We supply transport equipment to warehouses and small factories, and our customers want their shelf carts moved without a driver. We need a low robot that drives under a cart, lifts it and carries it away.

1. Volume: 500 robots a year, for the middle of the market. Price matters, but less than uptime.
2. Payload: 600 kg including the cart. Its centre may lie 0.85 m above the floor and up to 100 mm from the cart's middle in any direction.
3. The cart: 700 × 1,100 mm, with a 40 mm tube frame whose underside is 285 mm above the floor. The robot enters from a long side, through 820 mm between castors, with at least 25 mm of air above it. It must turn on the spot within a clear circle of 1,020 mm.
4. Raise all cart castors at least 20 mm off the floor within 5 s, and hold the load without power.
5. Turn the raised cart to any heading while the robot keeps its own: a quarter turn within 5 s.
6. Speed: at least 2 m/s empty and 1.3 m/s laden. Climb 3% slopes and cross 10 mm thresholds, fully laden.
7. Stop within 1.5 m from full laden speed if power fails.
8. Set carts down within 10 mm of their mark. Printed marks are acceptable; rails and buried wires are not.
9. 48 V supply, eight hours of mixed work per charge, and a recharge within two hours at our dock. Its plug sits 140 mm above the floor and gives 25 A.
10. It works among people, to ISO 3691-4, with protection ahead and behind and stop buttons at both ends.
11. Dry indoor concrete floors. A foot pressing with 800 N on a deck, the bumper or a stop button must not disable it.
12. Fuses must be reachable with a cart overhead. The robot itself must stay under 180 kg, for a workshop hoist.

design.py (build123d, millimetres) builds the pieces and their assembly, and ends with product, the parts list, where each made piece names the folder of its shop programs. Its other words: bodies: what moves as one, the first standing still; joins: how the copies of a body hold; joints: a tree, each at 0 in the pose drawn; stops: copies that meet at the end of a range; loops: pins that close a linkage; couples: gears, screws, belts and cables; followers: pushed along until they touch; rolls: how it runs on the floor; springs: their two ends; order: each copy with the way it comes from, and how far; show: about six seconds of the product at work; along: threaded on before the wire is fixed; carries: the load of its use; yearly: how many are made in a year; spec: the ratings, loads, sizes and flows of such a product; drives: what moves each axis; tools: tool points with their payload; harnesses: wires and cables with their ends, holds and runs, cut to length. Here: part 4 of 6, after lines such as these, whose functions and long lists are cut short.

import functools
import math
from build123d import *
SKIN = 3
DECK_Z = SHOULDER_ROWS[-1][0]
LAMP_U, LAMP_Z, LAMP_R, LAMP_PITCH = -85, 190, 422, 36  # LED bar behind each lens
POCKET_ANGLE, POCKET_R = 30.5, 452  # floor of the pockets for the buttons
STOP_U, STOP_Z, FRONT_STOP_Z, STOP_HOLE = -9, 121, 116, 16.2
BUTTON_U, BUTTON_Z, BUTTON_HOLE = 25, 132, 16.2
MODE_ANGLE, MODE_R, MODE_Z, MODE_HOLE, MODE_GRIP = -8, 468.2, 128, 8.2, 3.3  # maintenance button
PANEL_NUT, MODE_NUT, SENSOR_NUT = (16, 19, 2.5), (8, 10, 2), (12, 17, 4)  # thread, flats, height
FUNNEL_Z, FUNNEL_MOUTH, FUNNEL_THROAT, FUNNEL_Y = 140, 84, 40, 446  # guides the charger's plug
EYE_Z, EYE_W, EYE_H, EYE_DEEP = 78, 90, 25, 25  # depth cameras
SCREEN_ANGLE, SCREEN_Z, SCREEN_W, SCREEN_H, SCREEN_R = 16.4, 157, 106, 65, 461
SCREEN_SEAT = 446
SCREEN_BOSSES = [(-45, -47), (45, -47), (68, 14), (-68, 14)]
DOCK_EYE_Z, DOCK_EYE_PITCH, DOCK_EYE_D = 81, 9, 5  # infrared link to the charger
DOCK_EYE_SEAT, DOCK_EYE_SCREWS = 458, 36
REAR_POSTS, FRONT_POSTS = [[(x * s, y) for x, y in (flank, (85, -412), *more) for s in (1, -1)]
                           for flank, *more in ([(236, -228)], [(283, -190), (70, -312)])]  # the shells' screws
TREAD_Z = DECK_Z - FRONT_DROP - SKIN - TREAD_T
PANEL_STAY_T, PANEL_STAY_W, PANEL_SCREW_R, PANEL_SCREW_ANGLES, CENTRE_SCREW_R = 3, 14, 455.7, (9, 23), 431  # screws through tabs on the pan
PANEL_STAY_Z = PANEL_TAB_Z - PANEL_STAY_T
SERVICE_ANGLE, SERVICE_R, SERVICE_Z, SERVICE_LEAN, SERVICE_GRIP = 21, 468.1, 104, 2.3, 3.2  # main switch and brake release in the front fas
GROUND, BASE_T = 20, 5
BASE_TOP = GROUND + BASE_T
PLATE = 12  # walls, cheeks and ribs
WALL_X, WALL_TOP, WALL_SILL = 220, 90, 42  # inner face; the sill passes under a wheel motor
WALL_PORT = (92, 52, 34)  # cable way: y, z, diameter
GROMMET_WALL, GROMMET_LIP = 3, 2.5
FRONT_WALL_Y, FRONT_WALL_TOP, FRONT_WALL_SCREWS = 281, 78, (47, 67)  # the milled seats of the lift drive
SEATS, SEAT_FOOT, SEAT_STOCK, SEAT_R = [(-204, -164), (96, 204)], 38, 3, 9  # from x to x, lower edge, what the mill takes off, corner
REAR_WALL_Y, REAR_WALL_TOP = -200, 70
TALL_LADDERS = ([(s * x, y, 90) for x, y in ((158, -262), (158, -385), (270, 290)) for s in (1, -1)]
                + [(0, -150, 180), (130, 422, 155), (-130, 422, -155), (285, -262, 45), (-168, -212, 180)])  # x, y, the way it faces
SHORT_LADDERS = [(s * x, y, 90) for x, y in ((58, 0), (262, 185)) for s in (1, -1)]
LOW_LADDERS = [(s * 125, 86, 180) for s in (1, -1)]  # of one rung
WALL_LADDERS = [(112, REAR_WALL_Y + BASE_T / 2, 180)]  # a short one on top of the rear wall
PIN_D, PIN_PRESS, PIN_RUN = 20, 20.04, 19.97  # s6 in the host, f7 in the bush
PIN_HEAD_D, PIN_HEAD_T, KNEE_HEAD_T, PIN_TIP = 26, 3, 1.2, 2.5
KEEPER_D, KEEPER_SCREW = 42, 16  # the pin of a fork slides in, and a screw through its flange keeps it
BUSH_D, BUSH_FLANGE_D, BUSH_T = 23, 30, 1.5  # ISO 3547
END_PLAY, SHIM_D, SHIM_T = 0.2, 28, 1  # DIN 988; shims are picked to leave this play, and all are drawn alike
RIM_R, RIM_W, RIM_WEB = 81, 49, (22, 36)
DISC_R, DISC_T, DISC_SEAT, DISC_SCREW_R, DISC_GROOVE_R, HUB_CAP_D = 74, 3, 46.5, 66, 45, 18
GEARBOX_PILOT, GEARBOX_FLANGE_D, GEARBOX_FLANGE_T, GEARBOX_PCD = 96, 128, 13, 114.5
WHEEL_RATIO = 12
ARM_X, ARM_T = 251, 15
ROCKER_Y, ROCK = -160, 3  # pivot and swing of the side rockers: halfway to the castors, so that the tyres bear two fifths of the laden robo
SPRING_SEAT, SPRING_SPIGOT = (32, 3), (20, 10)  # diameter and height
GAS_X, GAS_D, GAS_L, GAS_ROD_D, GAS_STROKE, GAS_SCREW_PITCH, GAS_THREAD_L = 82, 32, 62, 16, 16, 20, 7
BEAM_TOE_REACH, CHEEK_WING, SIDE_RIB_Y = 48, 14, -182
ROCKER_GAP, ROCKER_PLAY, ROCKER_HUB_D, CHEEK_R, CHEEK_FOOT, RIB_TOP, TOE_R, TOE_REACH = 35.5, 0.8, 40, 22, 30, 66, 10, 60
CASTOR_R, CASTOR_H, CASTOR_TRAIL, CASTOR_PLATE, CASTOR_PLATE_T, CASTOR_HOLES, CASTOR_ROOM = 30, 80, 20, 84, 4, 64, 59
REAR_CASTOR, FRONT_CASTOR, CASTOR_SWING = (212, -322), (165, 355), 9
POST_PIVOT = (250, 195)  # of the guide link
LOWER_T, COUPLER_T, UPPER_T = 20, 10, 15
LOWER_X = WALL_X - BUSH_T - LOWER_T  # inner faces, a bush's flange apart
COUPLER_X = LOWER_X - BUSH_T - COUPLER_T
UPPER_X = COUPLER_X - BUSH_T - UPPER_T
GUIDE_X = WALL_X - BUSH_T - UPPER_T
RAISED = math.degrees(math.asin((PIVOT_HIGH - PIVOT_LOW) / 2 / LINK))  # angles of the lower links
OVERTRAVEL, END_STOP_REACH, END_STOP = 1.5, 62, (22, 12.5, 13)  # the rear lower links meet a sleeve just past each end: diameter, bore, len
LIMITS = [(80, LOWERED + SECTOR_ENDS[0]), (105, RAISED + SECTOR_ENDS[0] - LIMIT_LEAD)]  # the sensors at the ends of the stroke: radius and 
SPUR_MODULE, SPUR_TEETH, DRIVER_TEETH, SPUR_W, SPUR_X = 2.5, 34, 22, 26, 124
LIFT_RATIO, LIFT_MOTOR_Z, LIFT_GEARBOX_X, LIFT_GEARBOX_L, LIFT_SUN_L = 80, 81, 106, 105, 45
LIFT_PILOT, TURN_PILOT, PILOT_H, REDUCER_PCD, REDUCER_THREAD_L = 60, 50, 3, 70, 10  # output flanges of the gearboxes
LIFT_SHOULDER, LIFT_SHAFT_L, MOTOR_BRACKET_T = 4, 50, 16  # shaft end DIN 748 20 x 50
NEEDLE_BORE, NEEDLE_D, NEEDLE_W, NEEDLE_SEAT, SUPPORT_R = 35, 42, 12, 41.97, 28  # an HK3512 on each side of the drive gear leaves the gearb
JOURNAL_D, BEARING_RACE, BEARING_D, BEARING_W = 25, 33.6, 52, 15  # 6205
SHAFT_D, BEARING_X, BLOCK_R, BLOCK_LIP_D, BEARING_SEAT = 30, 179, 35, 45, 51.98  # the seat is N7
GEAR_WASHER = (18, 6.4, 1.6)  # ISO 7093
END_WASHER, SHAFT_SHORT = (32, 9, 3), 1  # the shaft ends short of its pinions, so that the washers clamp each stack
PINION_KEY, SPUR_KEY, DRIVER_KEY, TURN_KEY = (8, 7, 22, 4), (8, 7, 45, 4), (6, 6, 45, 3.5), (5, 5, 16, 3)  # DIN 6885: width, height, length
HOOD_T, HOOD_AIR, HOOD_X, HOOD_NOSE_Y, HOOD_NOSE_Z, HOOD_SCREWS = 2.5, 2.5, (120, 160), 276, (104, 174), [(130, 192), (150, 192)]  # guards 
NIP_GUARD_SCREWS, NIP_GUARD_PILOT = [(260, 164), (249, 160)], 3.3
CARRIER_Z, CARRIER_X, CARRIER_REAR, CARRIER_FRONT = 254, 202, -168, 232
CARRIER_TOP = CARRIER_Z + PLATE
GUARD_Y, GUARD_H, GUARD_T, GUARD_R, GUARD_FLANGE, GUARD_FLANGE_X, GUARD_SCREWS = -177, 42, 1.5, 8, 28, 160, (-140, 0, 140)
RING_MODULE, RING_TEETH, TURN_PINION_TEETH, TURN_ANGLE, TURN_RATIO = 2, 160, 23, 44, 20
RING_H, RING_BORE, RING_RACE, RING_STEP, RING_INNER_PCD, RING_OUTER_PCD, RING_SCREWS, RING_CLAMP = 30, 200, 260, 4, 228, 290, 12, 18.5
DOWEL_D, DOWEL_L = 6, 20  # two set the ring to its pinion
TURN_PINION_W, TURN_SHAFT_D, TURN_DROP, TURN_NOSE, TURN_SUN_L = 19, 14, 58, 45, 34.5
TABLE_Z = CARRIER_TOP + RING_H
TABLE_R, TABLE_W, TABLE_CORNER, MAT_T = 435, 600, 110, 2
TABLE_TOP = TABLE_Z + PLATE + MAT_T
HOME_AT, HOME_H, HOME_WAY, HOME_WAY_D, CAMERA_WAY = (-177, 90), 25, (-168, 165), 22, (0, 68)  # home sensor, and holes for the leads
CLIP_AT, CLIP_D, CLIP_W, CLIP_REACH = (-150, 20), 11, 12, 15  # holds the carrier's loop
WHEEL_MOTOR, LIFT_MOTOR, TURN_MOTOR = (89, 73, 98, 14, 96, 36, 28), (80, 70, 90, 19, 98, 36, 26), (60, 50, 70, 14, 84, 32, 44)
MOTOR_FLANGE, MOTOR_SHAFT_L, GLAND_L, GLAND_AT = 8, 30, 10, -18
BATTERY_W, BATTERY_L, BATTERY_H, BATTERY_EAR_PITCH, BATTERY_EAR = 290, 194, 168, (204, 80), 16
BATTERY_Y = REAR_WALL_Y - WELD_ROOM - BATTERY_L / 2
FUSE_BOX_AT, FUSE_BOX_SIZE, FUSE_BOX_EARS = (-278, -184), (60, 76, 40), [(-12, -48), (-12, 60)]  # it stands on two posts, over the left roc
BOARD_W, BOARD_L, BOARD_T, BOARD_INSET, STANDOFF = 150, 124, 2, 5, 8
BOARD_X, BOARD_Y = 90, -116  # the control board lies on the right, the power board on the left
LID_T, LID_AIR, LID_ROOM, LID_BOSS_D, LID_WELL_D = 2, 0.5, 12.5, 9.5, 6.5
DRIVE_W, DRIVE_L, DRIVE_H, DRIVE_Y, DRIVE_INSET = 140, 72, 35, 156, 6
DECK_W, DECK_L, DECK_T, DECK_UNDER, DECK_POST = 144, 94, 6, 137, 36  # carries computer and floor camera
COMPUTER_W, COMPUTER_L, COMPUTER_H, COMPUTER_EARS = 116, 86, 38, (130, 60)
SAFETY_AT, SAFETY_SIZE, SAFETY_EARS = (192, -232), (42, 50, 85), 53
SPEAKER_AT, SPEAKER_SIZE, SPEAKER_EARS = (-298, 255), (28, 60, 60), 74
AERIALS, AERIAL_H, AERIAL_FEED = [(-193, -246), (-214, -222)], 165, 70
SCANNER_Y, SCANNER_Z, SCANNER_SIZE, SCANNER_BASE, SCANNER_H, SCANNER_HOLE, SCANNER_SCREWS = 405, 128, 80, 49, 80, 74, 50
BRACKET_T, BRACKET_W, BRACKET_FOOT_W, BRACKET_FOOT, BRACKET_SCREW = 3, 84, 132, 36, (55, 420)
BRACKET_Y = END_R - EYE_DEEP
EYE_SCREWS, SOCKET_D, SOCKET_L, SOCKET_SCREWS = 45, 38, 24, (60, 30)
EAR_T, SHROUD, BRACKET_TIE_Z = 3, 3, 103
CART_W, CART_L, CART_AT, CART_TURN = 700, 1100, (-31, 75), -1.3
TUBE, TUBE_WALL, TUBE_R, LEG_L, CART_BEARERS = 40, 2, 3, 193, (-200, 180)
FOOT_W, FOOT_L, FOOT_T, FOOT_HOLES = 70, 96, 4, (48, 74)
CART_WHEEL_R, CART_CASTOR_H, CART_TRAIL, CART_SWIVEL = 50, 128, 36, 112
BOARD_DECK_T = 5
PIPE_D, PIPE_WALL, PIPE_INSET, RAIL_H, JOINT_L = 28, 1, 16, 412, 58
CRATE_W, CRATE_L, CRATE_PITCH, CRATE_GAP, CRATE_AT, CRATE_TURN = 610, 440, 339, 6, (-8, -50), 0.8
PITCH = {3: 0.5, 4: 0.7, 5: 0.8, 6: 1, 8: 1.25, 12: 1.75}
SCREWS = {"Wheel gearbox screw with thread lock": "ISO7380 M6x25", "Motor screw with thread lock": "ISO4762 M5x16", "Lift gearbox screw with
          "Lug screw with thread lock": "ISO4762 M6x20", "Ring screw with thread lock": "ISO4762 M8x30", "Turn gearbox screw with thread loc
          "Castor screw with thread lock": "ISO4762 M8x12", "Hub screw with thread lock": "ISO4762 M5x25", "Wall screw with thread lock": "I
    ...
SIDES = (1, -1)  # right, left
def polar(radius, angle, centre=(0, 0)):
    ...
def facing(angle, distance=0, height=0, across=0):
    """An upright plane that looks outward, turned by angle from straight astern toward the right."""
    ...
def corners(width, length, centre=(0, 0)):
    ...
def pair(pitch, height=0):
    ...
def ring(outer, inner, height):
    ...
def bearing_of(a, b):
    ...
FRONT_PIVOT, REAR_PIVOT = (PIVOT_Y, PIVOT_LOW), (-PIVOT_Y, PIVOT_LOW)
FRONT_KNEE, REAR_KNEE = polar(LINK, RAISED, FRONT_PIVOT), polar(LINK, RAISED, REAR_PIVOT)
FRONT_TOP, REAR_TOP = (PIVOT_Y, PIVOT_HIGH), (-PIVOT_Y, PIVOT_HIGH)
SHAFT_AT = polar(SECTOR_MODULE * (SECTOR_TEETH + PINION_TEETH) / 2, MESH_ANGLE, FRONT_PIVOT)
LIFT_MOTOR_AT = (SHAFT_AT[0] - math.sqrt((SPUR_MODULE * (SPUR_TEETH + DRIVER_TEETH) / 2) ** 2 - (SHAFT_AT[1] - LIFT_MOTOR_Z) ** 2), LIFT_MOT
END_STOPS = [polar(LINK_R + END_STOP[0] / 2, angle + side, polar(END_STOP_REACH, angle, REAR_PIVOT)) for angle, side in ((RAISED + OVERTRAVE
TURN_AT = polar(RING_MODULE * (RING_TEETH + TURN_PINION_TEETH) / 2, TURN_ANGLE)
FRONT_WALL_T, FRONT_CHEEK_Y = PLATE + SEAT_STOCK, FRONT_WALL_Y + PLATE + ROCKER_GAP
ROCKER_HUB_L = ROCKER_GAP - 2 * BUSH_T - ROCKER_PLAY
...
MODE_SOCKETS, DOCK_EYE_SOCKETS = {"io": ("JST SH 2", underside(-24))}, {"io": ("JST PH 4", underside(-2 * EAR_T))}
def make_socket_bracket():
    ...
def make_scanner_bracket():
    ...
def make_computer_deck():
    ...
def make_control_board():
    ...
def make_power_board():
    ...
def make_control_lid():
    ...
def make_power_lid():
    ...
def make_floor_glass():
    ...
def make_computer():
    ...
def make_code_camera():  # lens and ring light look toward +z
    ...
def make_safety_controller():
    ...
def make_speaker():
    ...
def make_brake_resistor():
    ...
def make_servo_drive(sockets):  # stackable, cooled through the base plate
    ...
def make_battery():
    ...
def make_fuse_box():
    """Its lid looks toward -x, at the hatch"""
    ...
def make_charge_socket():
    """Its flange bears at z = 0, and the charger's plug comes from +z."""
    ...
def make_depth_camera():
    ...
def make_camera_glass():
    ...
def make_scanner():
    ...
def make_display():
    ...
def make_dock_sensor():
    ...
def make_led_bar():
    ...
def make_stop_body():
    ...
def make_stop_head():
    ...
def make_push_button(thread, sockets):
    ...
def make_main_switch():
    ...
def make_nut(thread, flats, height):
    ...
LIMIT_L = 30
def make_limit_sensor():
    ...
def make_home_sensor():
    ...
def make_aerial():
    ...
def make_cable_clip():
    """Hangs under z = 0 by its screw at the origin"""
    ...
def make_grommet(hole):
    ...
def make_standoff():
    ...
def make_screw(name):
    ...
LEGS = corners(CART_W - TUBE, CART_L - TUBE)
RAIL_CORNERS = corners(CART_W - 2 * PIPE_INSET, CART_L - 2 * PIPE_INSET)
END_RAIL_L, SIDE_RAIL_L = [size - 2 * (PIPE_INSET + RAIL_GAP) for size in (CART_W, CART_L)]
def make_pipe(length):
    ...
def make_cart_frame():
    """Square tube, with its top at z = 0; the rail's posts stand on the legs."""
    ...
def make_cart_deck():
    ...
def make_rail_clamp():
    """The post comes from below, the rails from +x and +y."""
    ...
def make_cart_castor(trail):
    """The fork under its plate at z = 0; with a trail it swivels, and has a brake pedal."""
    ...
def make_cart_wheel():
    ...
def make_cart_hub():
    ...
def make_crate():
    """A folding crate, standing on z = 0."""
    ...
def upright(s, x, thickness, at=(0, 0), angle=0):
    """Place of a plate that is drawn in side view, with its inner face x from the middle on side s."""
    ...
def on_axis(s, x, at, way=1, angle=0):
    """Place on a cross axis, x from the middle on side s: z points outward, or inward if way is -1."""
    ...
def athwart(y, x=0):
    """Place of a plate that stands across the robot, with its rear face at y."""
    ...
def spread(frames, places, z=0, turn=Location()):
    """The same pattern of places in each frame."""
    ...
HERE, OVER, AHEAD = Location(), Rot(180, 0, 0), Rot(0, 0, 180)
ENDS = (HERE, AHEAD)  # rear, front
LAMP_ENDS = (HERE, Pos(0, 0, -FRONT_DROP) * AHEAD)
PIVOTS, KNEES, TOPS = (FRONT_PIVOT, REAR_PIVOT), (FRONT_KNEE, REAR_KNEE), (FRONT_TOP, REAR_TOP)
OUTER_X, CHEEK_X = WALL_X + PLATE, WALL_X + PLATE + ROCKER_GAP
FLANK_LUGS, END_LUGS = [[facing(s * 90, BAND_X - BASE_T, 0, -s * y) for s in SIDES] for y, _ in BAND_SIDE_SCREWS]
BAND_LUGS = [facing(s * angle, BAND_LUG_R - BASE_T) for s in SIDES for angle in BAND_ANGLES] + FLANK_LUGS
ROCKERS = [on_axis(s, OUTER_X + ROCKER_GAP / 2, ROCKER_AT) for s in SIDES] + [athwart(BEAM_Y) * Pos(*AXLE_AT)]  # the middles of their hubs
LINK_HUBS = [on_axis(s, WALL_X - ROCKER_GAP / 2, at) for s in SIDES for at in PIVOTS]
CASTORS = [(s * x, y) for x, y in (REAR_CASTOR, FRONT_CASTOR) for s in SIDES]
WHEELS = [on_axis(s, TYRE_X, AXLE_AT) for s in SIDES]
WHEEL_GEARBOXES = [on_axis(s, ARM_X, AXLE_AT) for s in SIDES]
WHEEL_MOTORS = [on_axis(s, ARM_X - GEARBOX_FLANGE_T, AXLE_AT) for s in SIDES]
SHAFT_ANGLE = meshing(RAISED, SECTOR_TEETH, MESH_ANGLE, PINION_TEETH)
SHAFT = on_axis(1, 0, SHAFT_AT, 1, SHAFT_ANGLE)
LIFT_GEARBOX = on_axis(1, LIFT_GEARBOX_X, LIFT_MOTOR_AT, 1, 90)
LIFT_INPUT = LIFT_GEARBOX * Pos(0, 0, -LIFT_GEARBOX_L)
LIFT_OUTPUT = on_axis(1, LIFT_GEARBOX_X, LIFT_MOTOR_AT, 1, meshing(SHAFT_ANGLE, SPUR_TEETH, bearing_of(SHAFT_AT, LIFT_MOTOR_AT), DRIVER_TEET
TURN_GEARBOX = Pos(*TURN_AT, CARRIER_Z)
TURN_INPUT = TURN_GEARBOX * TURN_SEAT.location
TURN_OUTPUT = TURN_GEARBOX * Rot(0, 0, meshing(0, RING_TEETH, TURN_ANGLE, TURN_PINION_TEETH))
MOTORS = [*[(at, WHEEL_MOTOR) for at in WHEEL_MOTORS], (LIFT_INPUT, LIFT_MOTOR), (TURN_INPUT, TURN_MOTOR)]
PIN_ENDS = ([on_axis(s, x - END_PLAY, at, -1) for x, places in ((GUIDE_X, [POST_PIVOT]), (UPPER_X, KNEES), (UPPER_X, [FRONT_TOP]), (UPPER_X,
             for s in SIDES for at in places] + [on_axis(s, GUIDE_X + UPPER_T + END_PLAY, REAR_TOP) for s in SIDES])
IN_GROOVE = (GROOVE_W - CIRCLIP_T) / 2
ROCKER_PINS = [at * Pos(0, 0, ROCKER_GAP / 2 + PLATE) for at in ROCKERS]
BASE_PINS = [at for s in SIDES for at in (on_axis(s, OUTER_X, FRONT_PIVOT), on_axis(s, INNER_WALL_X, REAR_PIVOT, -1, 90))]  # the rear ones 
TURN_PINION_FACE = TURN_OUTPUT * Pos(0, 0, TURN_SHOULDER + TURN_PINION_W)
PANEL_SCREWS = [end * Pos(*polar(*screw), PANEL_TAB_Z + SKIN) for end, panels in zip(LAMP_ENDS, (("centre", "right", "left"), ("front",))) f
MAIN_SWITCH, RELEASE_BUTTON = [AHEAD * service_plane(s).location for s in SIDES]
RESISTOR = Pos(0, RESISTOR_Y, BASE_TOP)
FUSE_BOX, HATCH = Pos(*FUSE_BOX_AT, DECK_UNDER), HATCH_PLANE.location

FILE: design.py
STOPS = [end * pocket_plane(s, STOP_U, z).location for end, z in zip(ENDS, (STOP_Z, FRONT_STOP_Z)) for s in SIDES]
BUTTONS = [pocket_plane(s, BUTTON_U, BUTTON_Z).location for s in SIDES]
MODE_BUTTON = facing(MODE_ANGLE, MODE_R, MODE_Z).location
SCREEN, DOCK_EYE = facing(SCREEN_ANGLE, SCREEN_SEAT, SCREEN_Z).location, facing(SCREEN_ANGLE, DOCK_EYE_SEAT, DOCK_EYE_Z).location
SOCKET = facing(0, BRACKET_Y - BRACKET_T, FUNNEL_Z).location
EYES = [end * facing(0, BRACKET_Y, EYE_Z).location * end for end in ENDS]  # both with their sockets to the left
LAMPS = [end * lamp_plane(s).location for end in LAMP_ENDS for s in SIDES]
CODE_EYES = [Pos(0, 0, DECK_UNDER) * OVER, Pos(0, 0, CARRIER_TOP)]
WHEEL_DRIVE, LIFT_DRIVE = Pos(0, DRIVE_Y, BASE_TOP), Pos(0, DRIVE_Y, BASE_TOP + DRIVE_H)
COMPUTER, SCANNER, SAFETY = Pos(0, 0, DECK_TOP), Pos(0, SCANNER_Y, SCANNER_Z), Pos(*SAFETY_AT, BASE_TOP)
SPEAKER, HOME, CLIP = Pos(*SPEAKER_AT, BASE_TOP) * AHEAD, Pos(*HOME_AT, CARRIER_TOP), Pos(*CLIP_AT, CARRIER_Z)
LIMIT_SENSORS = [on_axis(1, WALL_X, polar(*limit, FRONT_PIVOT)) for limit in LIMITS]
CART = Pos(*CART_AT, TABLE_TOP + TUBE) * Rot(0, 0, CART_TURN)  # the top of its frame
CART_CASTORS = [CART * Pos(*leg, -LEG_L - FOOT_T) for leg in LEGS[1::2] + LEGS[::2]]  # two fixed, two swivelling
CART_AXLES = [at * (Rot(0, 0, CART_SWIVEL) * Pos(0, CART_TRAIL) if k > 1 else HERE) * Pos(0, 0, CART_WHEEL_R - CART_CASTOR_H) * Rot(0, 90, 0) for k, at in enumerate(CART_CASTORS)]
STACKS = CART * Pos(*CRATE_AT, BOARD_DECK_T) * Rot(0, 0, CRATE_TURN)

if __name__ == "__main__":
    assembly = Compound(children=[
        Pos(0, 0, GROUND) * make_base_plate(),  # Base plate-1
        *[upright(s, WALL_X, PLATE) * make_side_wall() for s in SIDES],  # Side wall
        *[upright(s, INNER_WALL_X, PLATE) * make_inner_wall() for s in SIDES],  # Inner wall
        athwart(FRONT_WALL_Y - SEAT_STOCK) * make_front_wall(),  # Front wall-1
        athwart(REAR_WALL_Y) * make_rear_wall(),  # Rear wall-1
        *[upright(s, BATTERY_W / 2 + 2, BASE_T, (BATTERY_Y, 0)) * make_battery_rail() for s in SIDES],  # Battery rail
        *[upright(s, CHEEK_X, PLATE, (ROCKER_Y, 0)) * make_rocker_cheek() for s in SIDES],  # Rocker cheek
        *[athwart(FRONT_CHEEK_Y + k * (PLATE + ROCKER_GAP)) * make_beam_cheek() for k in (0, 1)],  # Beam cheek
        *[athwart(SIDE_RIB_Y, s * (OUTER_X + ROCKER_GAP / 2)) * make_rocker_rib() for s in SIDES],  # Rocker rib
        *[upright(1, -PLATE / 2, PLATE, (y, 0)) * make_rocker_rib() for y in (FRONT_CHEEK_Y - ROCKER_GAP / 2, BEAM_Y)],  # Rocker rib
        *[end * lug.location * make_band_lug() for end in ENDS for lug in BAND_LUGS],  # Band lug
        *[end * lug.location * make_end_lug() for end in ENDS for lug in END_LUGS],  # End lug
        upright(1, -PLATE / 2, PLATE) * make_dock_stay(),  # Dock stay-1
        *[at * make_rear_post() for at in spread([HERE], REAR_POSTS, GROUND)],  # Rear post
        *[at * make_front_post() for at in spread([AHEAD], FRONT_POSTS[:2], GROUND)],  # Front post
        *[at * make_tread_post() for at in spread([AHEAD], FRONT_POSTS[2:], GROUND)],  # Tread post
        *[at * make_deck_post() for at in spread([HERE], DECK_POSTS + FUSE_BOX_POSTS, GROUND)],  # Deck post
        *[at * make_spring_seat() for at in spread([HERE], SPRINGS, BASE_TOP)],  # Spring seat
        *[end * facing(s * POCKET_ANGLE, 0, 0, s * STOP_U).location * Rot(0, -90, 0) * Pos(0, 0, -BASE_T / 2) * make_stop_stay() for end in ENDS for s in SIDES],  # Stop stay
        *[end * at * make_panel_stay() for end in LAMP_ENDS for at in (Pos(0, 0, PANEL_STAY_Z), Pos(0, 0, PANEL_STAY_Z + PANEL_STAY_T) * Rot(0, 180, 0))],  # Panel stay
        *[Pos(x, y) * facing(angle, -BASE_T / 2).location * make_tall_ladder() for x, y, angle in TALL_LADDERS],  # Tall ladder
        *[Pos(x, y) * facing(angle, -BASE_T / 2).location * make_short_ladder() for x, y, angle in SHORT_LADDERS],  # Short ladder
        *[Pos(x, y) * facing(angle, -BASE_T / 2).location * make_low_ladder() for x, y, angle in LOW_LADDERS],  # Low ladder
        *[Pos(x, y, REAR_WALL_TOP - GROUND) * facing(angle, -BASE_T / 2).location * make_short_ladder() for x, y, angle in WALL_LADDERS],  # Wall ladder
        *[on_axis(s, WALL_X, WALL_PORT[:2]) * make_grommet(WALL_PORT[2]) for s in SIDES],  # Wall grommet

        *[upright(s, ARM_X, ARM_T) * make_rocker_arm() for s in SIDES],  # Rocker arm
        athwart(FRONT_CASTOR[1] - ARM_T / 2) * make_cross_beam(),  # Cross beam-1
        *[at * Pos(0, 0, -ROCKER_HUB_L / 2) * make_rocker_hub() for at in ROCKERS],  # Rocker hub
        *[at * turn * Pos(0, 0, ROCKER_HUB_L / 2) * make_bush(ARM_T) for at in ROCKERS for turn in (HERE, OVER)],  # Rocker bush
        *[at * make_rocker_pin() for at in ROCKER_PINS],  # Rocker pin
        *[at * Pos(KEEPER_SCREW, 0, PIN_HEAD_T) * make_screw("Keeper screw with thread lock") for at in ROCKER_PINS],  # Keeper screw with thread lock
        *[Pos(x, y, CASTOR_H) * (AHEAD if x * y > 0 else HERE) * make_castor_pad() for x, y in CASTORS],  # Castor pad
        *[at * make_spring_seat() for at in spread([HERE], SPRINGS, ROCKER_SEAT, OVER)],  # Upper spring seat
        *[at * make_rocker_spring() for at in spread([HERE], SPRINGS, BASE_TOP + SPRING_SEAT[1])],  # Rocker spring
        *[at * make_gas_spring_shim() for at in spread([HERE], GAS_SPRINGS, BASE_TOP)],  # Gas spring shim
        *[at * make_gas_spring() for at in spread([HERE], GAS_SPRINGS, BASE_TOP + GAS_SHIM_T)],  # Gas spring
        *[at * make_gas_spring_rod() for at in spread([HERE], GAS_SPRINGS, BASE_TOP + GAS_SHIM_T)],  # Gas spring rod
        *[at * make_screw("Gas spring screw with thread lock") for at in spread([HERE], GAS_SCREWS, GROUND, OVER)],  # Gas spring screw with thread lock
        *[Pos(*at) * make_castor_plate() for at in CASTORS],  # Castor plate
        *[Pos(*at) * make_castor_fork() for at in CASTORS],  # Castor fork
        *[on_axis(1, x, (y - CASTOR_TRAIL, CASTOR_R)) * make_castor_wheel() for x, y in CASTORS],  # Castor wheel
        *[at * make_screw("Castor screw with thread lock") for at in spread([Pos(*at) for at in CASTORS], corners(CASTOR_HOLES, CASTOR_HOLES), CASTOR_H - CASTOR_PLATE_T, OVER)],  # Castor screw with thread lock
        *[at * make_wheel_gearbox() for at in WHEEL_GEARBOXES],  # Wheel gearbox
        *[at * make_wheel_hub() for at in WHEEL_GEARBOXES],  # Wheel hub
        *[at * make_sun_shaft(WHEEL_MOTOR, GEARBOX_FLANGE_T + SPINDLE_L) for at in WHEEL_MOTORS],  # Wheel sun shaft
        *[at * make_screw("Wheel gearbox screw with thread lock") for at in spread(WHEEL_MOTORS, GEARBOX_SCREWS, 0, OVER)],  # Wheel gearbox screw with thread lock
        *[at * make_motor_stator(WHEEL_MOTOR) for at in WHEEL_MOTORS],  # Wheel stator
        *[at * make_motor_rotor(WHEEL_MOTOR) for at in WHEEL_MOTORS],  # Wheel rotor
        *[at * make_motor_brake(WHEEL_MOTOR) for at in WHEEL_MOTORS],  # Wheel brake
        *[at * make_motor_encoder(WHEEL_MOTOR) for at in WHEEL_MOTORS],  # Wheel encoder
        *[at * make_screw("Motor screw with thread lock") for at in spread(WHEEL_MOTORS, motor_screws(WHEEL_MOTOR), -MOTOR_FLANGE, OVER)],  # Motor screw with thread lock
        *[at * make_wheel_rim() for at in WHEELS],  # Wheel rim
        *[at * make_tyre() for at in WHEELS],  # Tyre
        *[at * make_screw("Hub screw with thread lock") for at in spread(WHEELS, HUB_SCREWS, RIM_WEB[1])],  # Hub screw with thread lock
        *[at * Pos(0, 0, DISC_SEAT) * make_wheel_disc() for at in WHEELS],  # Wheel disc
        *[at * make_screw("Disc screw with nylon patch") for at in spread(WHEELS, DISC_SCREWS, DISC_SEAT + DISC_T)],  # Disc screw with nylon patch

        SHAFT * make_pinion_shaft(),  # Pinion shaft-1
        *[SHAFT * Pos(JOURNAL_D / 2 - PINION_KEY[3], 0, s * PINION_KEY_X) * make_key(PINION_KEY, "B") for s in SIDES],  # Pinion key
        SHAFT * Pos(JOURNAL_D / 2 - SPUR_KEY[3], 0, SPUR_KEY_X) * make_key(SPUR_KEY, "A"),  # Spur key-1
        SHAFT * Pos(0, 0, SPUR_X) * make_spur_gear(),  # Spur gear-1
        *[on_axis(s, PINION_X + PINION_L, SHAFT_AT, -1, SHAFT_ANGLE) * make_lift_pinion() for s in SIDES],  # Lift pinion
        *[on_axis(s, PINION_X + PINION_L, SHAFT_AT) * ring(*END_WASHER) for s in SIDES],  # Shaft washer
        *[on_axis(s, PINION_X + PINION_L + END_WASHER[2], SHAFT_AT) * make_screw("Shaft screw with thread lock") for s in SIDES],  # Shaft screw with thread lock
        *[on_axis(s, BEARING_X, SHAFT_AT) * ring(BEARING_RACE, JOURNAL_D, BEARING_W) for s in SIDES],  # Bearing inner ring
        *[on_axis(s, BEARING_X, SHAFT_AT) * ring(BEARING_D, BEARING_RACE + 0.1, BEARING_W) for s in SIDES],  # Bearing outer ring
        upright(1, PINION_X - LOWER_T, LOWER_T) * make_right_bearing_block(),  # Right bearing block-1
        upright(-1, PINION_X - LOWER_T, LOWER_T) * make_left_bearing_block(),  # Left bearing block-1
        upright(1, LIFT_GEARBOX_X, MOTOR_BRACKET_T) * make_motor_bracket(),  # Motor bracket-1
        upright(1, SUPPORT_X, NEEDLE_W) * make_gear_support(),  # Gear support-1
        *[on_axis(1, x, LIFT_MOTOR_AT) * ring(NEEDLE_D, NEEDLE_BORE, NEEDLE_W) for x in (LIFT_GEARBOX_X + MOTOR_BRACKET_T - NEEDLE_W, SUPPORT_X)],  # Needle bearing
        *[athwart(FRONT_WALL_Y + PLATE, x) * Pos(0, z) * make_screw("Wall screw with thread lock") for x, z in FRONT_WALL_PLACES[:4]],  # Wall screw with thread lock
        *[athwart(FRONT_WALL_Y + PLATE, x) * Pos(0, z) * make_screw("Short wall screw with thread lock") for x, z in FRONT_WALL_PLACES[4:]],  # Short wall screw with thread lock
        LIFT_GEARBOX * make_lift_gearbox(),  # Lift gearbox-1
        LIFT_INPUT * make_sun_shaft(LIFT_MOTOR, LIFT_SUN_L),  # Lift sun shaft-1
        LIFT_OUTPUT * make_output_shaft(*LIFT_OUTPUT_SHAFT),  # Lift output shaft-1
        *[at * make_screw("Lift gearbox screw with thread lock") for at in spread([LIFT_GEARBOX], REDUCER_SCREWS, MOTOR_BRACKET_T)],  # Lift gearbox screw with thread lock
        LIFT_INPUT * make_motor_stator(LIFT_MOTOR),  # Lift stator-1
        LIFT_INPUT * make_motor_rotor(LIFT_MOTOR),  # Lift rotor-1
        LIFT_INPUT * make_motor_brake(LIFT_MOTOR),  # Lift brake-1
        LIFT_INPUT * make_motor_encoder(LIFT_MOTOR),  # Lift encoder-1
        *[at * make_screw("Motor screw with thread lock") for at in spread([LIFT_INPUT], motor_screws(LIFT_MOTOR), -MOTOR_FLANGE, OVER)],  # Motor screw with thread lock
        LIFT_OUTPUT * Pos(0, 0, DRIVER_X - LIFT_GEARBOX_X) * make_drive_gear(),  # Drive gear-1
        HERE * make_gear_hood(),  # Gear hood-1
        *[upright(s, WALL_X - LOWER_T, LOWER_T) * make_nip_guard() for s in SIDES],  # Nip guard
        *[on_axis(s, OUTER_X, at) * make_screw("Nip guard screw") for s in SIDES for at in NIP_GUARD_SCREWS],  # Nip guard screw

        *[upright(s, LOWER_X, LOWER_T, FRONT_PIVOT, RAISED) * make_sector_link() for s in SIDES],  # Sector link
        *[upright(s, LOWER_X, LOWER_T, REAR_PIVOT, RAISED) * make_lower_link() for s in SIDES],  # Lower link
        *[upright(s, COUPLER_X, COUPLER_T, REAR_KNEE) * make_coupler() for s in SIDES],  # Coupler
        *[upright(s, UPPER_X, UPPER_T, at, 180 - RAISED) * make_upper_link() for s in SIDES for at in KNEES],  # Upper link
        *[upright(s, GUIDE_X, UPPER_T, REAR_TOP, bearing_of(REAR_TOP, POST_PIVOT)) * make_guide_link() for s in SIDES],  # Guide link
        *[at * Pos(0, 0, -ROCKER_HUB_L / 2) * make_link_hub() for at in LINK_HUBS],  # Link hub
        *[at * turn * Pos(0, 0, ROCKER_HUB_L / 2) * make_bush(ARM_T) for at in LINK_HUBS for turn in (HERE, OVER)],  # Base bush
        *[on_axis(s, COUPLER_X + COUPLER_T, at) * make_bush(COUPLER_T) for s in SIDES for at in KNEES],  # Coupler bush
        *[on_axis(s, UPPER_X + UPPER_T, at) * make_bush(UPPER_T) for s in SIDES for eyes in zip(KNEES, TOPS) for at in eyes],  # Link bush
        *[on_axis(s, x, at, way) * make_bush(UPPER_T) for s in SIDES for x, at, way in ((GUIDE_X + UPPER_T, POST_PIVOT, 1), (GUIDE_X, REAR_TOP, -1))],  # Guide bush
        *[at * make_rocker_pin() for at in BASE_PINS],  # Base pin
        *[at * Pos(KEEPER_SCREW, 0, PIN_HEAD_T) * make_screw("Keeper screw with thread lock") for at in BASE_PINS],  # Keeper screw with thread lock
        *[on_axis(s, LOWER_X + LOWER_T, at) * make_knee_pin() for s in SIDES for at in KNEES],  # Knee pin
        *[on_axis(s, x, at) * make_link_pin() for x, at in ((OUTER_X, POST_PIVOT), (COUPLER_X + PLATE, FRONT_TOP)) for s in SIDES],  # Link pin
        *[on_axis(s, COUPLER_X + UPPER_T, REAR_TOP) * make_guide_pin() for s in SIDES],  # Guide pin
        *[at * ring(SHIM_D, PIN_D, SHIM_T) for at in PIN_ENDS],  # Shim
        *[at * Pos(0, 0, SHIM_T + IN_GROOVE) * make_circlip() for at in PIN_ENDS],  # Circlip
        *[on_axis(s, WALL_X, at, -1) * make_end_stop() for s in SIDES for at in END_STOPS],  # End stop
        *[on_axis(s, WALL_X - END_STOP[2], at, -1) * make_screw("End stop screw with thread lock") for s in SIDES for at in END_STOPS],  # End stop screw with thread lock
        *[at * make_limit_sensor() for at in LIMIT_SENSORS],  # Limit sensor
        *[at * Pos(0, 0, PLATE) * make_nut(*SENSOR_NUT) for at in LIMIT_SENSORS],  # Sensor nut

        *[upright(s, COUPLER_X, PLATE) * make_front_lug() for s in SIDES],  # Front lug
        *[upright(s, COUPLER_X, UPPER_T) * make_rear_lug() for s in SIDES],  # Rear lug
        Pos(0, 0, CARRIER_Z) * make_carrier(),  # Carrier-1
        *[at * make_screw("Lug screw with thread lock") for at in spread([HERE], LUG_SCREWS, CARRIER_TOP)],  # Lug screw with thread lock
        *[at * make_dowel() for at in spread([HERE], LUG_DOWELS, CARRIER_TOP - DOWEL_L)],  # Lug dowel
        Pos(*HOME_WAY, CARRIER_Z) * make_grommet(HOME_WAY_D),  # Carrier grommet-1
        Pos(0, GUARD_Y, CARRIER_Z) * make_guard(),  # Guard-1
        *[Pos(x, GUARD_SCREW_Y, CARRIER_Z - GUARD_T) * OVER * make_screw("Guard screw with thread lock") for x in GUARD_SCREWS],  # Guard screw with thread lock
        HERE * make_skirt(),  # Skirt-1
        *[plane.location * make_screw("Skirt screw with thread lock") for plane in SKIRT_SCREWS],  # Skirt screw with thread lock
        CLIP * make_cable_clip(),  # Cable clip-1
        CLIP * Pos(0, 0, -GUARD_T) * OVER * make_screw("Clip screw with thread lock"),  # Clip screw with thread lock-1
        *[at * make_dowel() for at in spread([HERE], RING_DOWELS, CARRIER_Z)],  # Ring dowel
        Pos(0, 0, CARRIER_TOP) * make_ring_inner(),  # Ring inner race-1
        Pos(0, 0, CARRIER_TOP) * make_ring_gear(),  # Ring gear-1
        *[at * make_screw("Ring screw with thread lock") for at in spread([HERE], RING_INNER_SCREWS, CARRIER_TOP + RING_CLAMP)],  # Ring screw with thread lock
        TURN_GEARBOX * make_turn_gearbox(),  # Turn gearbox-1
        TURN_INPUT * make_sun_shaft(TURN_MOTOR, TURN_SUN_L),  # Turn sun shaft-1
        TURN_OUTPUT * make_output_shaft(*TURN_OUTPUT_SHAFT),  # Turn output shaft-1
        *[at * make_screw("Turn gearbox screw with thread lock") for at in spread([TURN_GEARBOX], REDUCER_SCREWS, PLATE)],  # Turn gearbox screw with thread lock
        TURN_INPUT * make_motor_stator(TURN_MOTOR),  # Turn stator-1
        TURN_INPUT * make_motor_rotor(TURN_MOTOR),  # Turn rotor-1
        TURN_INPUT * make_motor_brake(TURN_MOTOR),  # Turn brake-1
        TURN_INPUT * make_motor_encoder(TURN_MOTOR),  # Turn encoder-1
        *[at * make_screw("Motor screw with thread lock") for at in spread([TURN_INPUT], motor_screws(TURN_MOTOR), -MOTOR_FLANGE, OVER)],  # Motor screw with thread lock
        *[at * clamp_seat(motor).location * make_screw("Clamp screw") for at, motor in MOTORS],  # Clamp screw
        TURN_OUTPUT * Pos(0, 0, TURN_SHOULDER) * make_turntable_pinion(),  # Turntable pinion-1
        TURN_PINION_FACE * ring(*GEAR_WASHER),  # Gear washer-1
        TURN_PINION_FACE * Pos(0, 0, GEAR_WASHER[2]) * make_screw("Gear screw with thread lock"),  # Gear screw with thread lock-1
        Pos(*TURN_AT, CARRIER_TOP) * Rot(0, 0, TURN_ANGLE) * make_turntable_guard(),  # Turntable guard-1
        Pos(0, 0, TABLE_Z) * make_load_plate(),  # Load plate-1
        *[at * make_screw("Plate screw with thread lock") for at in spread([HERE], RING_OUTER_SCREWS, TABLE_Z + PLATE)],  # Plate screw with thread lock
        Pos(*HOME_TARGET, TABLE_Z) * OVER * make_screw("Home target with thread lock"),  # Home target with thread lock-1
        *[end * Pos(0, 0, z) * turn * make_grip_mat() for end in ENDS for z, turn in ((TABLE_TOP - MAT_T, HERE), (TABLE_TOP, OVER))],  # Grip mat

        HERE * make_battery(),  # Battery-1

        *[Pos(*at, z + EAR_T) * make_screw("Battery screw with thread lock") for ears, z in BATTERY_EARS for at in ears],  # Battery screw with thread lock
        FUSE_BOX * make_fuse_box(),  # Fuse box-1
        *[at * make_screw("Fuse box screw with nylon patch") for at in spread([FUSE_BOX], FUSE_BOX_EARS, EAR_T)],  # Fuse box screw with nylon patch
        *[at * make_standoff() for at in spread([HERE], BOARD_POSTS, BASE_TOP)],  # Standoff
        Pos(BOARD_X, BOARD_Y, BOARD_Z) * make_control_board(),  # Control board-1
        Pos(-BOARD_X, BOARD_Y, BOARD_Z) * make_power_board(),  # Power board-1
        *[at * make_screw("Board screw with nylon patch") for at in spread([HERE], BOARD_SCREWS, BOARD_Z + BOARD_T)],  # Board screw with nylon patch
        Pos(BOARD_X, BOARD_Y, BOARD_Z + BOARD_T) * make_control_lid(),  # Control lid-1
        Pos(-BOARD_X, BOARD_Y, BOARD_Z + BOARD_T) * make_power_lid(),  # Power lid-1
        *[at * make_screw("Lid screw with nylon patch") for at in spread([HERE], LID_SCREWS, BOARD_Z + BOARD_T + LID_T)],  # Lid screw with nylon patch
        Pos(0, 0, BASE_TOP) * make_floor_glass(),  # Floor glass-1
        RESISTOR * make_brake_resistor(),  # Brake resistor-1
        WHEEL_DRIVE * make_servo_drive(WHEEL_DRIVE_SOCKETS),  # Wheel drive-1
        LIFT_DRIVE * make_servo_drive(LIFT_DRIVE_SOCKETS),  # Lift drive-1
        *[at * make_screw("Drive screw") for at in spread([Pos(0, DRIVE_Y)], DRIVE_SCREWS, BASE_TOP + 2 * DRIVE_H)],  # Drive screw
        Pos(0, 0, DECK_UNDER) * make_computer_deck(),  # Computer deck-1
        *[at * make_screw("Deck screw with thread lock") for at in spread([HERE], DECK_POSTS, DECK_TOP)],  # Deck screw with thread lock
        COMPUTER * make_computer(),  # Computer-1
        *[at * make_screw("Computer screw with thread lock") for at in spread([HERE], corners(*COMPUTER_EARS), DECK_TOP + EAR_T)],  # Computer screw with thread lock
        *[at * make_code_camera() for at in CODE_EYES],  # Code camera
        SAFETY * make_safety_controller(),  # Safety controller-1
        SPEAKER * make_speaker(),  # Speaker-1
        HOME * make_home_sensor(),  # Home sensor-1
        *[at * make_screw("Ear screw with nylon patch") for at in spread(CODE_EYES, CODE_EYE_SCREWS, EAR_T)],  # Ear screw with nylon patch
        *[at * make_screw("Ear screw with nylon patch") for at in spread([HERE], SAFETY_SCREWS + SPEAKER_SCREWS, BASE_TOP + EAR_T)],  # Ear screw with nylon patch
        *[at * make_screw("Ear screw with nylon patch") for at in spread([HERE], HOME_SCREWS + TURN_GUARD_SCREWS, CARRIER_TOP + EAR_T)],  # Ear screw with nylon patch
        *[at * make_screw("Ear screw with nylon patch") for at in spread([HERE], HOOD_SCREWS + RESISTOR_SCREWS, BASE_TOP + EAR_T)],  # Ear screw with nylon patch
        *[at * make_aerial() for at in spread([HERE], AERIALS, BASE_TOP)],  # Aerial
        HERE * make_socket_bracket(),  # Socket bracket-1
        AHEAD * make_scanner_bracket(),  # Scanner bracket-1
        *[at * make_screw("Bracket screw with thread lock") for at in spread(ENDS, BRACKET_SCREWS, BASE_TOP + BRACKET_T)],  # Bracket screw with thread lock
        *[at * make_depth_camera() for at in EYES],  # Depth camera
        *[at * make_camera_glass() for at in EYES],  # Camera glass
        *[at * make_screw("Camera screw with thread lock") for at in spread(EYES, pair(EYE_SCREWS), -BRACKET_T, OVER)],  # Camera screw with thread lock
        SOCKET * make_charge_socket(),  # Charge socket-1
        *[at * make_screw("Socket screw with thread lock") for at in spread([SOCKET], corners(*SOCKET_SCREWS), -EAR_T, OVER)],  # Socket screw with thread lock
        SCANNER * make_scanner(),  # Scanner-1
        *[at * make_screw("Scanner screw with thread lock") for at in spread([Pos(0, SCANNER_Y)], corners(SCANNER_SCREWS, SCANNER_SCREWS), SCANNER_Z - BRACKET_T, OVER)],  # Scanner screw with thread lock

        HERE * make_display_panel(),  # Display panel-1
        HERE * make_charge_panel(),  # Charge panel-1
        HERE * make_switch_panel(),  # Switch panel-1
        AHEAD * make_front_fascia(),  # Front fascia-1
        *[at * make_screw("Panel screw with nylon patch") for at in PANEL_SCREWS],  # Panel screw with nylon patch
        SCREEN * make_display(),  # Display-1
        DOCK_EYE * make_dock_sensor(),  # Dock sensor-1
        *[at * make_screw("Display screw") for at in spread([SCREEN], SCREEN_BOSSES, -EAR_T, OVER) + spread([DOCK_EYE], pair(DOCK_EYE_SCREWS), -EAR_T, OVER)],  # Display screw
        *[at * make_stop_body() for at in STOPS],  # Stop switch
        *[at * make_stop_head() for at in STOPS],  # Stop head
        *[at * make_push_button(PANEL_NUT[0], BUTTON_SOCKETS) for at in BUTTONS],  # Push button
        *[at * Pos(0, 0, -SKIN) * OVER * make_nut(*PANEL_NUT) for at in STOPS + BUTTONS],  # Panel nut
        MAIN_SWITCH * make_main_switch(),  # Main switch-1
        RELEASE_BUTTON * make_push_button(PANEL_NUT[0], BUTTON_SOCKETS),  # Brake release button-1
        *[at * Pos(0, 0, -SERVICE_GRIP) * OVER * make_nut(*PANEL_NUT) for at in (MAIN_SWITCH, RELEASE_BUTTON)],  # Panel nut
        MODE_BUTTON * make_push_button(MODE_NUT[0], MODE_SOCKETS),  # Mode button-1
        MODE_BUTTON * Pos(0, 0, -MODE_GRIP) * OVER * make_nut(*MODE_NUT),  # Mode nut-1
        *[end * make_band() for end in ENDS],  # Band
        *[end * plane.location * make_screw("Band screw with nylon patch") for end in ENDS for plane in BAND_END_SCREWS],  # Band screw with nylon patch
        *[end * make_bumper_rail() for end in ENDS],  # Bumper rail
        *[end * plane.location * make_screw("Rail screw with nylon patch") for end in ENDS for plane in RAIL_SCREWS],  # Rail screw with nylon patch
        *[end * make_bumper() for end in ENDS],  # Bumper
        HERE * make_rear_shell(),  # Rear shell-1
        AHEAD * make_front_shell(),  # Front shell-1
        *[at * make_screw("Shell screw with nylon patch") for at in spread(LAMP_ENDS[:1], REAR_POSTS, DECK_Z) + spread(LAMP_ENDS[1:], FRONT_POSTS[:2], DECK_Z)],  # Shell screw with nylon patch
        AHEAD * Pos(0, 0, TREAD_Z) * make_tread_plate(),  # Tread plate-1
        *[at * make_screw("Tread screw with nylon patch") for at in spread(LAMP_ENDS[1:], FRONT_POSTS[2:], DECK_Z)],  # Tread screw with nylon patch
        HATCH * Pos(0, 0, -2 * SKIN) * make_hatch_frame(),  # Hatch frame-1
        HATCH * Pos(0, 0, -SKIN) * make_hatch(),  # Hatch-1
        *[at * make_screw("Hatch screw with nylon patch") for at in spread([HATCH], HATCH_SCREWS)],  # Hatch screw with nylon patch
        *[end * make_right_lens() for end in LAMP_ENDS],  # Right lens
        *[end * make_left_lens() for end in LAMP_ENDS],  # Left lens
        *[at * make_led_bar() for at in LAMPS],  # LED bar
        *[at * make_screw("Lamp screw") for at in spread(LAMPS, pair(LAMP_PITCH), -EAR_T, OVER)],  # Lamp screw

        CART * make_cart_frame(),  # Cart frame-1
        *[at * make_cart_castor(0) for at in CART_CASTORS[:2]],  # Fixed castor
        *[at * make_cart_castor(CART_TRAIL) for at in CART_CASTORS[2:]],  # Swivel castor
        *[at * make_cart_hub() for at in CART_AXLES],  # Cart hub
        *[at * make_cart_wheel() for at in CART_AXLES],  # Cart tyre
        CART * make_cart_deck(),  # Cart deck-1
        *[CART * Pos(*at, RAIL_H) * Rot(0, 0, angle) * make_rail_clamp() for at, angle in zip(RAIL_CORNERS, (180, 90, 270, 0))],  # Rail clamp
        *[CART * Pos(-END_RAIL_L / 2, y, RAIL_H) * Rot(0, 90, 0) * make_pipe(END_RAIL_L) for _, y in RAIL_CORNERS[:2]],  # End rail
        *[CART * Pos(x, SIDE_RAIL_L / 2, RAIL_H) * Rot(90, 0, 0) * make_pipe(SIDE_RAIL_L) for x, _ in RAIL_CORNERS[::2]],  # Side rail
        *[STACKS * Pos(0, s * (CRATE_L + CRATE_GAP) / 2, k * CRATE_PITCH) * make_crate() for k in range(3) for s in SIDES],  # Crate
    ])


# ================================================================ pieces, bodies and joints
X, Y, UP, DOWN = [1, 0, 0], [0, 1, 0], [0, 0, 1], [0, 0, -1]
HANDS = [(1, 1, "right"), (2, -1, "left")]  # number of the copy, side, name


def copies(name, count, k=1):
    """The k-th set of count copies."""
    return [f"{name}-{count * (k - 1) + n + 1}" for n in range(count)]


def each(k, *names):
    return [f"{name}-{k}" for name in names]


def point(place, *local):
    return [round(v, 3) for v in (place * Pos(*local)).position]


def way(place, *local):
    return [round(v, 6) for v in (place * Pos(*local)).position - place.position]


def made(material, finish, *names, **words):
    return {name: {"folder": name.lower().replace(" ", "_"), "material": material, "finish": finish, **words} for name in names}


def bought(name, material, finish, grams, *threads, **words):
    return {"bought": name, "material": material, "finish": finish, "grams": grams, **({"threads": sum(threads, [])} if threads else {}), **words}


def threads(d, places, start, end, pitch=None, male=False, frame=HERE):
    return [{"male": male, "d": d, "pitch": pitch or PITCH[d], "from": point(frame, *at, start), "to": point(frame, *at, end)} for at in places]


def servo(axis, name, *grams):
    return {f"{axis} {part}": bought(name, "steel", finish, mass)
            for part, finish, mass in zip(("stator", "rotor", "brake", "encoder"), ("black paint", "steel", "dark grey paint", "black plastic"), grams)}


def clamp_thread(motor):
    return threads(4, MIDDLE, -4.5, -16, frame=clamp_seat(motor).location)


MIDDLE = [(0, 0)]
WHEEL_UNIT = f"planetary wheel gearbox {WHEEL_RATIO}:1, 70 Nm, with double hub bearing and oil seal"
LIFT_UNIT = f"planetary gearbox, frame 80, {LIFT_RATIO}:1, 180 Nm"
TURN_UNIT = f"right-angle planetary gearbox, frame 60, {TURN_RATIO}:1, 40 Nm"
RING_UNIT = f"four-point slewing ring 324 x 200 x 30, sealed, {RING_TEETH} teeth of module {RING_MODULE}"
CASTOR_UNIT = "low twin-wheel swivel castor 60, polyurethane, 250 kg"
GAS_UNIT = f"compact gas spring ISO 11901-3, {GAS_D} x {GAS_L}, stroke {GAS_STROKE}, initial force 3.6 kN"
STOP_UNIT = "emergency stop switch 16 mm, latching, 2 NC, 24 V 3 A"
EYE_UNIT = "stereo depth camera 90 x 25 x 25, USB 5 V 2 W"
CART_UNIT = "shelf cart 700 x 1100 on four castors, with plywood deck and guard rail"
BUSH = "flanged composite bush ISO 3547 20 x 23 x {}, flange 30"
STEEL = "structural steel S355"

PIECES = {
    **made(STEEL, "#b9bbbd paint", "Base plate", "Side wall", "Front wall", "Rear wall", "Battery rail", "Rocker cheek", "Rocker rib", "Band lug",
           "Rear post", "Front post", "Deck post", "Inner wall", "End lug", "Dock stay", "Stop stay", "Panel stay", "Tall ladder", "Short ladder", "Low ladder",
           "Beam cheek", "Tread post", "Spring seat"),
    **made(STEEL, "#b9bbbd paint", "Wall ladder", folder="short_ladder"),
    **made(STEEL, "black paint", "Upper spring seat", folder="spring_seat"),
    **made("spring steel", "zinc steel", "Rocker spring"),
    **made(STEEL, "black paint", "Rocker arm", "Cross beam", "Rocker hub", "Castor pad"),
    **made(STEEL, "blackened steel", "Lower link", "Upper link", "Guide link", "Front lug", "Rear lug", "Right bearing block", "Left bearing block", "Motor bracket",
           "Gear support", "Link hub"),
    # 42CrMo4 is bought quenched and tempered.
    **made("alloy steel 42CrMo4", "blackened steel", "Sector link", "Coupler", "End stop", "Pinion shaft", "Knee pin", "Link pin", "Guide pin", "Rocker pin"),
    **made("alloy steel 42CrMo4", "blackened steel", "Base pin", folder="rocker_pin"),
    **made("case-hardening steel 16MnCr5", "blackened steel", "Drive gear", *GEARS),
    **made("aluminium 6061-T6", "black paint", "Carrier", "Load plate"),
    **made("aluminium 6061-T6", "#d9601e paint", "Wheel rim"),
    **made("aluminium 6061-T6", "aluminium", "Computer deck", "Tread plate", "Hatch frame"),
    **made("aluminium 5052-H32", "black paint", "Skirt"),
    **made("stainless steel 304", "stainless steel", "Band", "Guard", "Gas spring shim"),
    **made("steel DC01", "zinc steel", "Socket bracket", "Scanner bracket"),
    **made("TPU", "black rubber", "Tyre"),
    **made("rubber", "black rubber", "Grip mat"),
    **made("ABS", "#b4b4b0 paint", "Rear shell", "Front shell", "Hatch"),
    **made("PC-ABS", "black plastic", "Display panel", "Charge panel", "Switch panel", "Front fascia", "Wheel disc"),
    **made("PC", "#e8ecec plastic", "Right lens", "Left lens"),
    **made("PA12", "black plastic", "Gear hood", "Nip guard", "Turntable guard", "Control lid", "Power lid"),
    **made("FR4", "green plastic", "Control board", "Power board"),
    **{name: {"bought": screw} for name, screw in SCREWS.items()},
    "Disc screw with nylon patch": {"bought": SCREWS["Disc screw with nylon patch"], "finish": "blackened steel"},
    **{name: {"bought": SCREWS[name], "finish": "stainless steel"} for name in ("Shell screw with nylon patch", "Band screw with nylon patch", "Rail screw with nylon patch")},
    **servo("Wheel", "brushless servo motor, frame 89, 48 V 750 W 3000 rpm, with 4 Nm brake 24 V 15 W, encoder, and sin/cos safety encoder on a lead of its own", 2100, 750, 650, 150),
    **servo("Lift", "brushless servo motor, frame 80, 48 V 750 W 3000 rpm, with 4.5 Nm brake 24 V 12 W and encoder", 1900, 750, 600, 150),
    **servo("Turn", "integrated servo motor, frame 60, 48 V 400 W 3000 rpm, with brake, sin/cos safety encoder and CAN drive with safe torque off", 900, 350, 350, 250),
    # A gearbox is drawn as case, input and output, without its planets; its clamp screw comes with it
    "Wheel gearbox": bought(WHEEL_UNIT, "steel", "steel", 1900, threads(5, motor_screws(WHEEL_MOTOR), -GEARBOX_FLANGE_T, 11 - GEARBOX_FLANGE_T)),
    "Wheel hub": bought(WHEEL_UNIT, "steel", "blackened steel", 1000, threads(5, HUB_SCREWS, HUB_FACE, HUB_FACE - 14)),
    "Wheel sun shaft": bought(WHEEL_UNIT, "steel", "steel", 170, clamp_thread(WHEEL_MOTOR)),
    "Lift gearbox": bought(LIFT_UNIT, "steel", "steel", 2400, threads(6, REDUCER_SCREWS, 0, -REDUCER_THREAD_L), threads(5, motor_screws(LIFT_MOTOR), -LIFT_GEARBOX_L, 11 - LIFT_GEARBOX_L)),
    "Lift sun shaft": bought(LIFT_UNIT, "steel", "steel", 140, clamp_thread(LIFT_MOTOR)),
    "Lift output shaft": bought(LIFT_UNIT, "steel", "steel", 350, threads(6, MIDDLE, LIFT_SHOULDER + LIFT_SHAFT_L - 0.5, LIFT_SHOULDER + LIFT_SHAFT_L - 15)),
    "Turn gearbox": bought(TURN_UNIT, "aluminium", "black paint", 1300, threads(5, REDUCER_SCREWS, 0, -REDUCER_THREAD_L), threads(5, motor_screws(TURN_MOTOR), 0, 11, frame=TURN_SEAT.location)),
    "Turn sun shaft": bought(TURN_UNIT, "steel", "steel", 110, clamp_thread(TURN_MOTOR)),
    "Turn output shaft": bought(TURN_UNIT, "steel", "steel", 230, threads(6, MIDDLE, TURN_SHOULDER + TURN_PINION_W - 0.5, TURN_SHOULDER + TURN_PINION_W - 15)),
    "Ring inner race": bought(RING_UNIT, "bearing steel", "blackened steel", 3900),
    "Ring gear": bought(RING_UNIT, "bearing steel", "blackened steel", 4900, threads(8, RING_OUTER_SCREWS, RING_H, RING_H - 17)),
    "Castor plate": bought(CASTOR_UNIT, "steel", "zinc steel", 260),
    "Castor fork": bought(CASTOR_UNIT, "steel", "zinc steel", 320),
    "Castor wheel": bought(CASTOR_UNIT, "polyurethane", "black plastic", 270),
    "Gas spring": bought(GAS_UNIT, "steel", "blackened steel", 145, threads(6, pair(GAS_SCREW_PITCH), 0, GAS_THREAD_L)),
    "Gas spring rod": bought(GAS_UNIT, "steel", "steel", 55),
    **{name: {"bought": f"ISO2338 {DOWEL_D}x{DOWEL_L}"} for name in ("Ring dowel", "Lug dowel")},
    # Each pair of rings is one bearing, and the bushes are steel lined with bronze and PTFE
    "Bearing inner ring": {"bought": "BEARING 6205"},
    "Bearing outer ring": {"bought": "BEARING 6205"},
    **{name: bought(BUSH.format(length + BUSH_T), "bronze", "bronze", length + 1)
       for name, length in (("Rocker bush", ARM_T), ("Base bush", ARM_T), ("Coupler bush", COUPLER_T), ("Link bush", UPPER_T), ("Guide bush", UPPER_T))},
    "Shim": bought("shim ring DIN 988 20 x 28 x 1", "steel", "steel", 2.4),
    "Circlip": bought("shaft circlip DIN 471 20 x 1.2", "spring steel", "blackened steel", 1.3, flexible=True),
    "Needle bearing": bought("drawn cup needle bearing HK3512, 35 x 42 x 12, greased", "bearing steel", "steel", 27),
    "Shaft washer": bought("shaft end washer 32 x 9 x 3", "steel", "zinc steel", 17),
    "Pinion key": bought("square-ended parallel key DIN6885 B 8 x 7 x 22", "steel C45", "steel", 9.7),
    "Spur key": bought("parallel key DIN6885 A 8 x 7 x 45", "steel C45", "steel", 19),
    "Gear washer": bought("large washer ISO7093 M6", "steel", "zinc steel", 3),
    **{name: bought(f"rubber grommet for a {hole} mm hole, {hole} x {hole - 2 * GROMMET_WALL}, {PLATE} mm panel", "rubber", "black rubber", grams)
       for name, hole, grams in (("Wall grommet", WALL_PORT[2], 7), ("Carrier grommet", HOME_WAY_D, 3))},
    "Limit sensor": bought("inductive sensor M12 x 1, flush, 4 mm range, PNP, 24 V 0.2 W", "brass", "nickel", 25, threads(12, MIDDLE, 0, LIMIT_L - 4, 1, True)),
    "Sensor nut": bought("thin panel nut M12x1", "brass", "nickel", 5, threads(12, MIDDLE, 0, SENSOR_NUT[2], 1)),
    "Cable clip": bought("rubber-lined steel harness clamp for a 9 mm bundle", "steel", "black rubber", 7),
    "Home sensor": bought("inductive block sensor, 4 mm range, PNP, 24 V 0.2 W", "PBT", "black plastic", 15),
    "Battery": bought("LiFePO4 battery pack 48 V 36 Ah (15 cells) in a steel case, with BMS protection, thermistors, 80 A fuse, contactor and lead", "steel", "dark grey paint", 16000),
    "Fuse box": bought("sealed blade fuse box 80 V 60 A with clip-on lid, SB50 inlet and leads; main fuse 50 A, fuses 40, 30, 20, 10 and 5 A", "PA6", "black plastic", 220),
    "Standoff": bought("male-female hexagon standoff M3 x 8 + 6", "brass", "brass", 1.8, threads(3, MIDDLE, 0, -6, male=True), threads(3, MIDDLE, STANDOFF, 2)),
    "Wheel drive": bought("two-channel servo drive 48 V 2 x 30 A, 60 A peak, CAN, safe torque off, encoder outputs, brake chopper, brake outputs with release input", "aluminium", "blue paint", 450),
    "Lift drive": bought("servo drive 48 V 30 A, CAN, safe torque off, brake output", "aluminium", "blue paint", 400),
    "Computer": bought("fanless navigation computer with 5G radio, 24 V 30 W", "aluminium", "dark grey paint", 600),
    "Code camera": bought("2D code camera with ring light, USB 5 V 3 W", "aluminium", "black paint", 110),
    "Safety controller": bought("two-channel safety controller with speed and position monitor for three sin/cos encoders, 24 V 3 W", "PC", "yellow plastic", 300),
    "Brake resistor": bought("flat aluminium-housed brake resistor 2.2 ohm, 100 W, 3 kJ a stop", "aluminium", "aluminium", 90),
    "Floor glass": bought("anti-reflection window disc 86 x 2", "glass", "clear", 29),
    "Speaker": bought("voice alarm speaker 24 V 3 W", "ABS", "black plastic", 90),
    "Aerial": bought("5G rod aerial with M5 stud and lead", "ABS", "black plastic", 40, threads(5, MIDDLE, 0, -BASE_T, male=True)),
    "Depth camera": bought(EYE_UNIT, "aluminium", "aluminium", 68, threads(3, pair(EYE_SCREWS), 0, 5)),
    "Camera glass": bought(EYE_UNIT, "glass", "black plastic", 4),
    "Charge socket": bought("docking charge socket 60 V 30 A, 5 poles, with pilot contacts", "PA6", "black plastic", 110),
    "Scanner": bought("safety laser scanner 275 degrees, six switched field sets, 24 V 4 W", "aluminium", "black paint", 670, threads(5, corners(SCANNER_SCREWS, SCANNER_SCREWS), 0, 11)),
    "Display": bought("touch display 5 inch, RS-232, 24 V 4 W", "glass", "#a8c8ee plastic", 220),
    "Dock sensor": bought("infrared docking transceiver 24 V 0.5 W", "PC", "dark grey plastic", 8),
    "Stop switch": bought(STOP_UNIT, "PA6", "#d8b020 plastic", 16, threads(16, MIDDLE, 0, -12, 1, True)),
    "Stop head": bought(STOP_UNIT, "PA6", "#c0281e plastic", 6),
    **{name: bought("panel push button 16 mm, 1 NO, 24 V 1 A", "stainless steel", "stainless steel", 14, threads(16, MIDDLE, 0, -12, 1, True)) for name in ("Push button", "Brake release button")},
    "Main switch": bought("panel key switch 16 mm, 3 NO, key free when off, 60 V 2 A", "stainless steel", "stainless steel", 20, threads(16, MIDDLE, 0, -12, 1, True)),
    "Mode button": bought("panel push button 8 mm, 1 NO, 24 V 0.5 A", "stainless steel", "stainless steel", 5, threads(8, MIDDLE, 0, -12, 0.75, True)),
    "Panel nut": bought("thin panel nut M16x1", "brass", "nickel", 2.4, threads(16, MIDDLE, 0, PANEL_NUT[2], 1)),
    "Mode nut": bought("thin panel nut M8x0.75", "brass", "nickel", 0.6, threads(8, MIDDLE, 0, MODE_NUT[2], 0.75)),
    "Bumper": bought("clip-on safety edge 17 x 8 with switch strip and 8.2 kOhm end resistor, 24 V", "rubber EPDM", "black rubber", 110),
    "Bumper rail": bought("aluminium dovetail rail for the safety edge, supplied bent and countersunk", "aluminium", "aluminium", 105),
    "LED bar": bought("RGB LED bar 24 V 1 W", "FR4", "white plastic", 4),
    **{name: bought(CART_UNIT, *words, prop=True) for name, *words in (
        ("Cart frame", "steel", "#eeeeea paint", 14500), ("Cart deck", "plywood", "plywood", 2400), ("End rail", "steel", "#eeeeea paint", 420),
        ("Side rail", "steel", "#eeeeea paint", 690), ("Rail clamp", "steel", "black paint", 180), ("Fixed castor", "steel", "blackened steel", 400),
        ("Swivel castor", "steel", "blackened steel", 700), ("Cart hub", "PA6", "black plastic", 100), ("Cart tyre", "rubber", "#2c4a78 plastic", 160))},
    "Crate": bought("folding stacking crate", "PP", "#5c5f5e plastic", 3400, prop=True),
}
PIECES["Side wall"]["threads"] = threads(12, [polar(*limit, FRONT_PIVOT) for limit in LIMITS], PLATE, 0, 1)


def retainers(*numbers):
    return [copy for k in numbers for copy in each(k, "Shim", "Circlip")]


def castor_seat(k):
    return each(k, "Castor pad", "Castor plate") + copies("Castor screw with thread lock", 4, k)
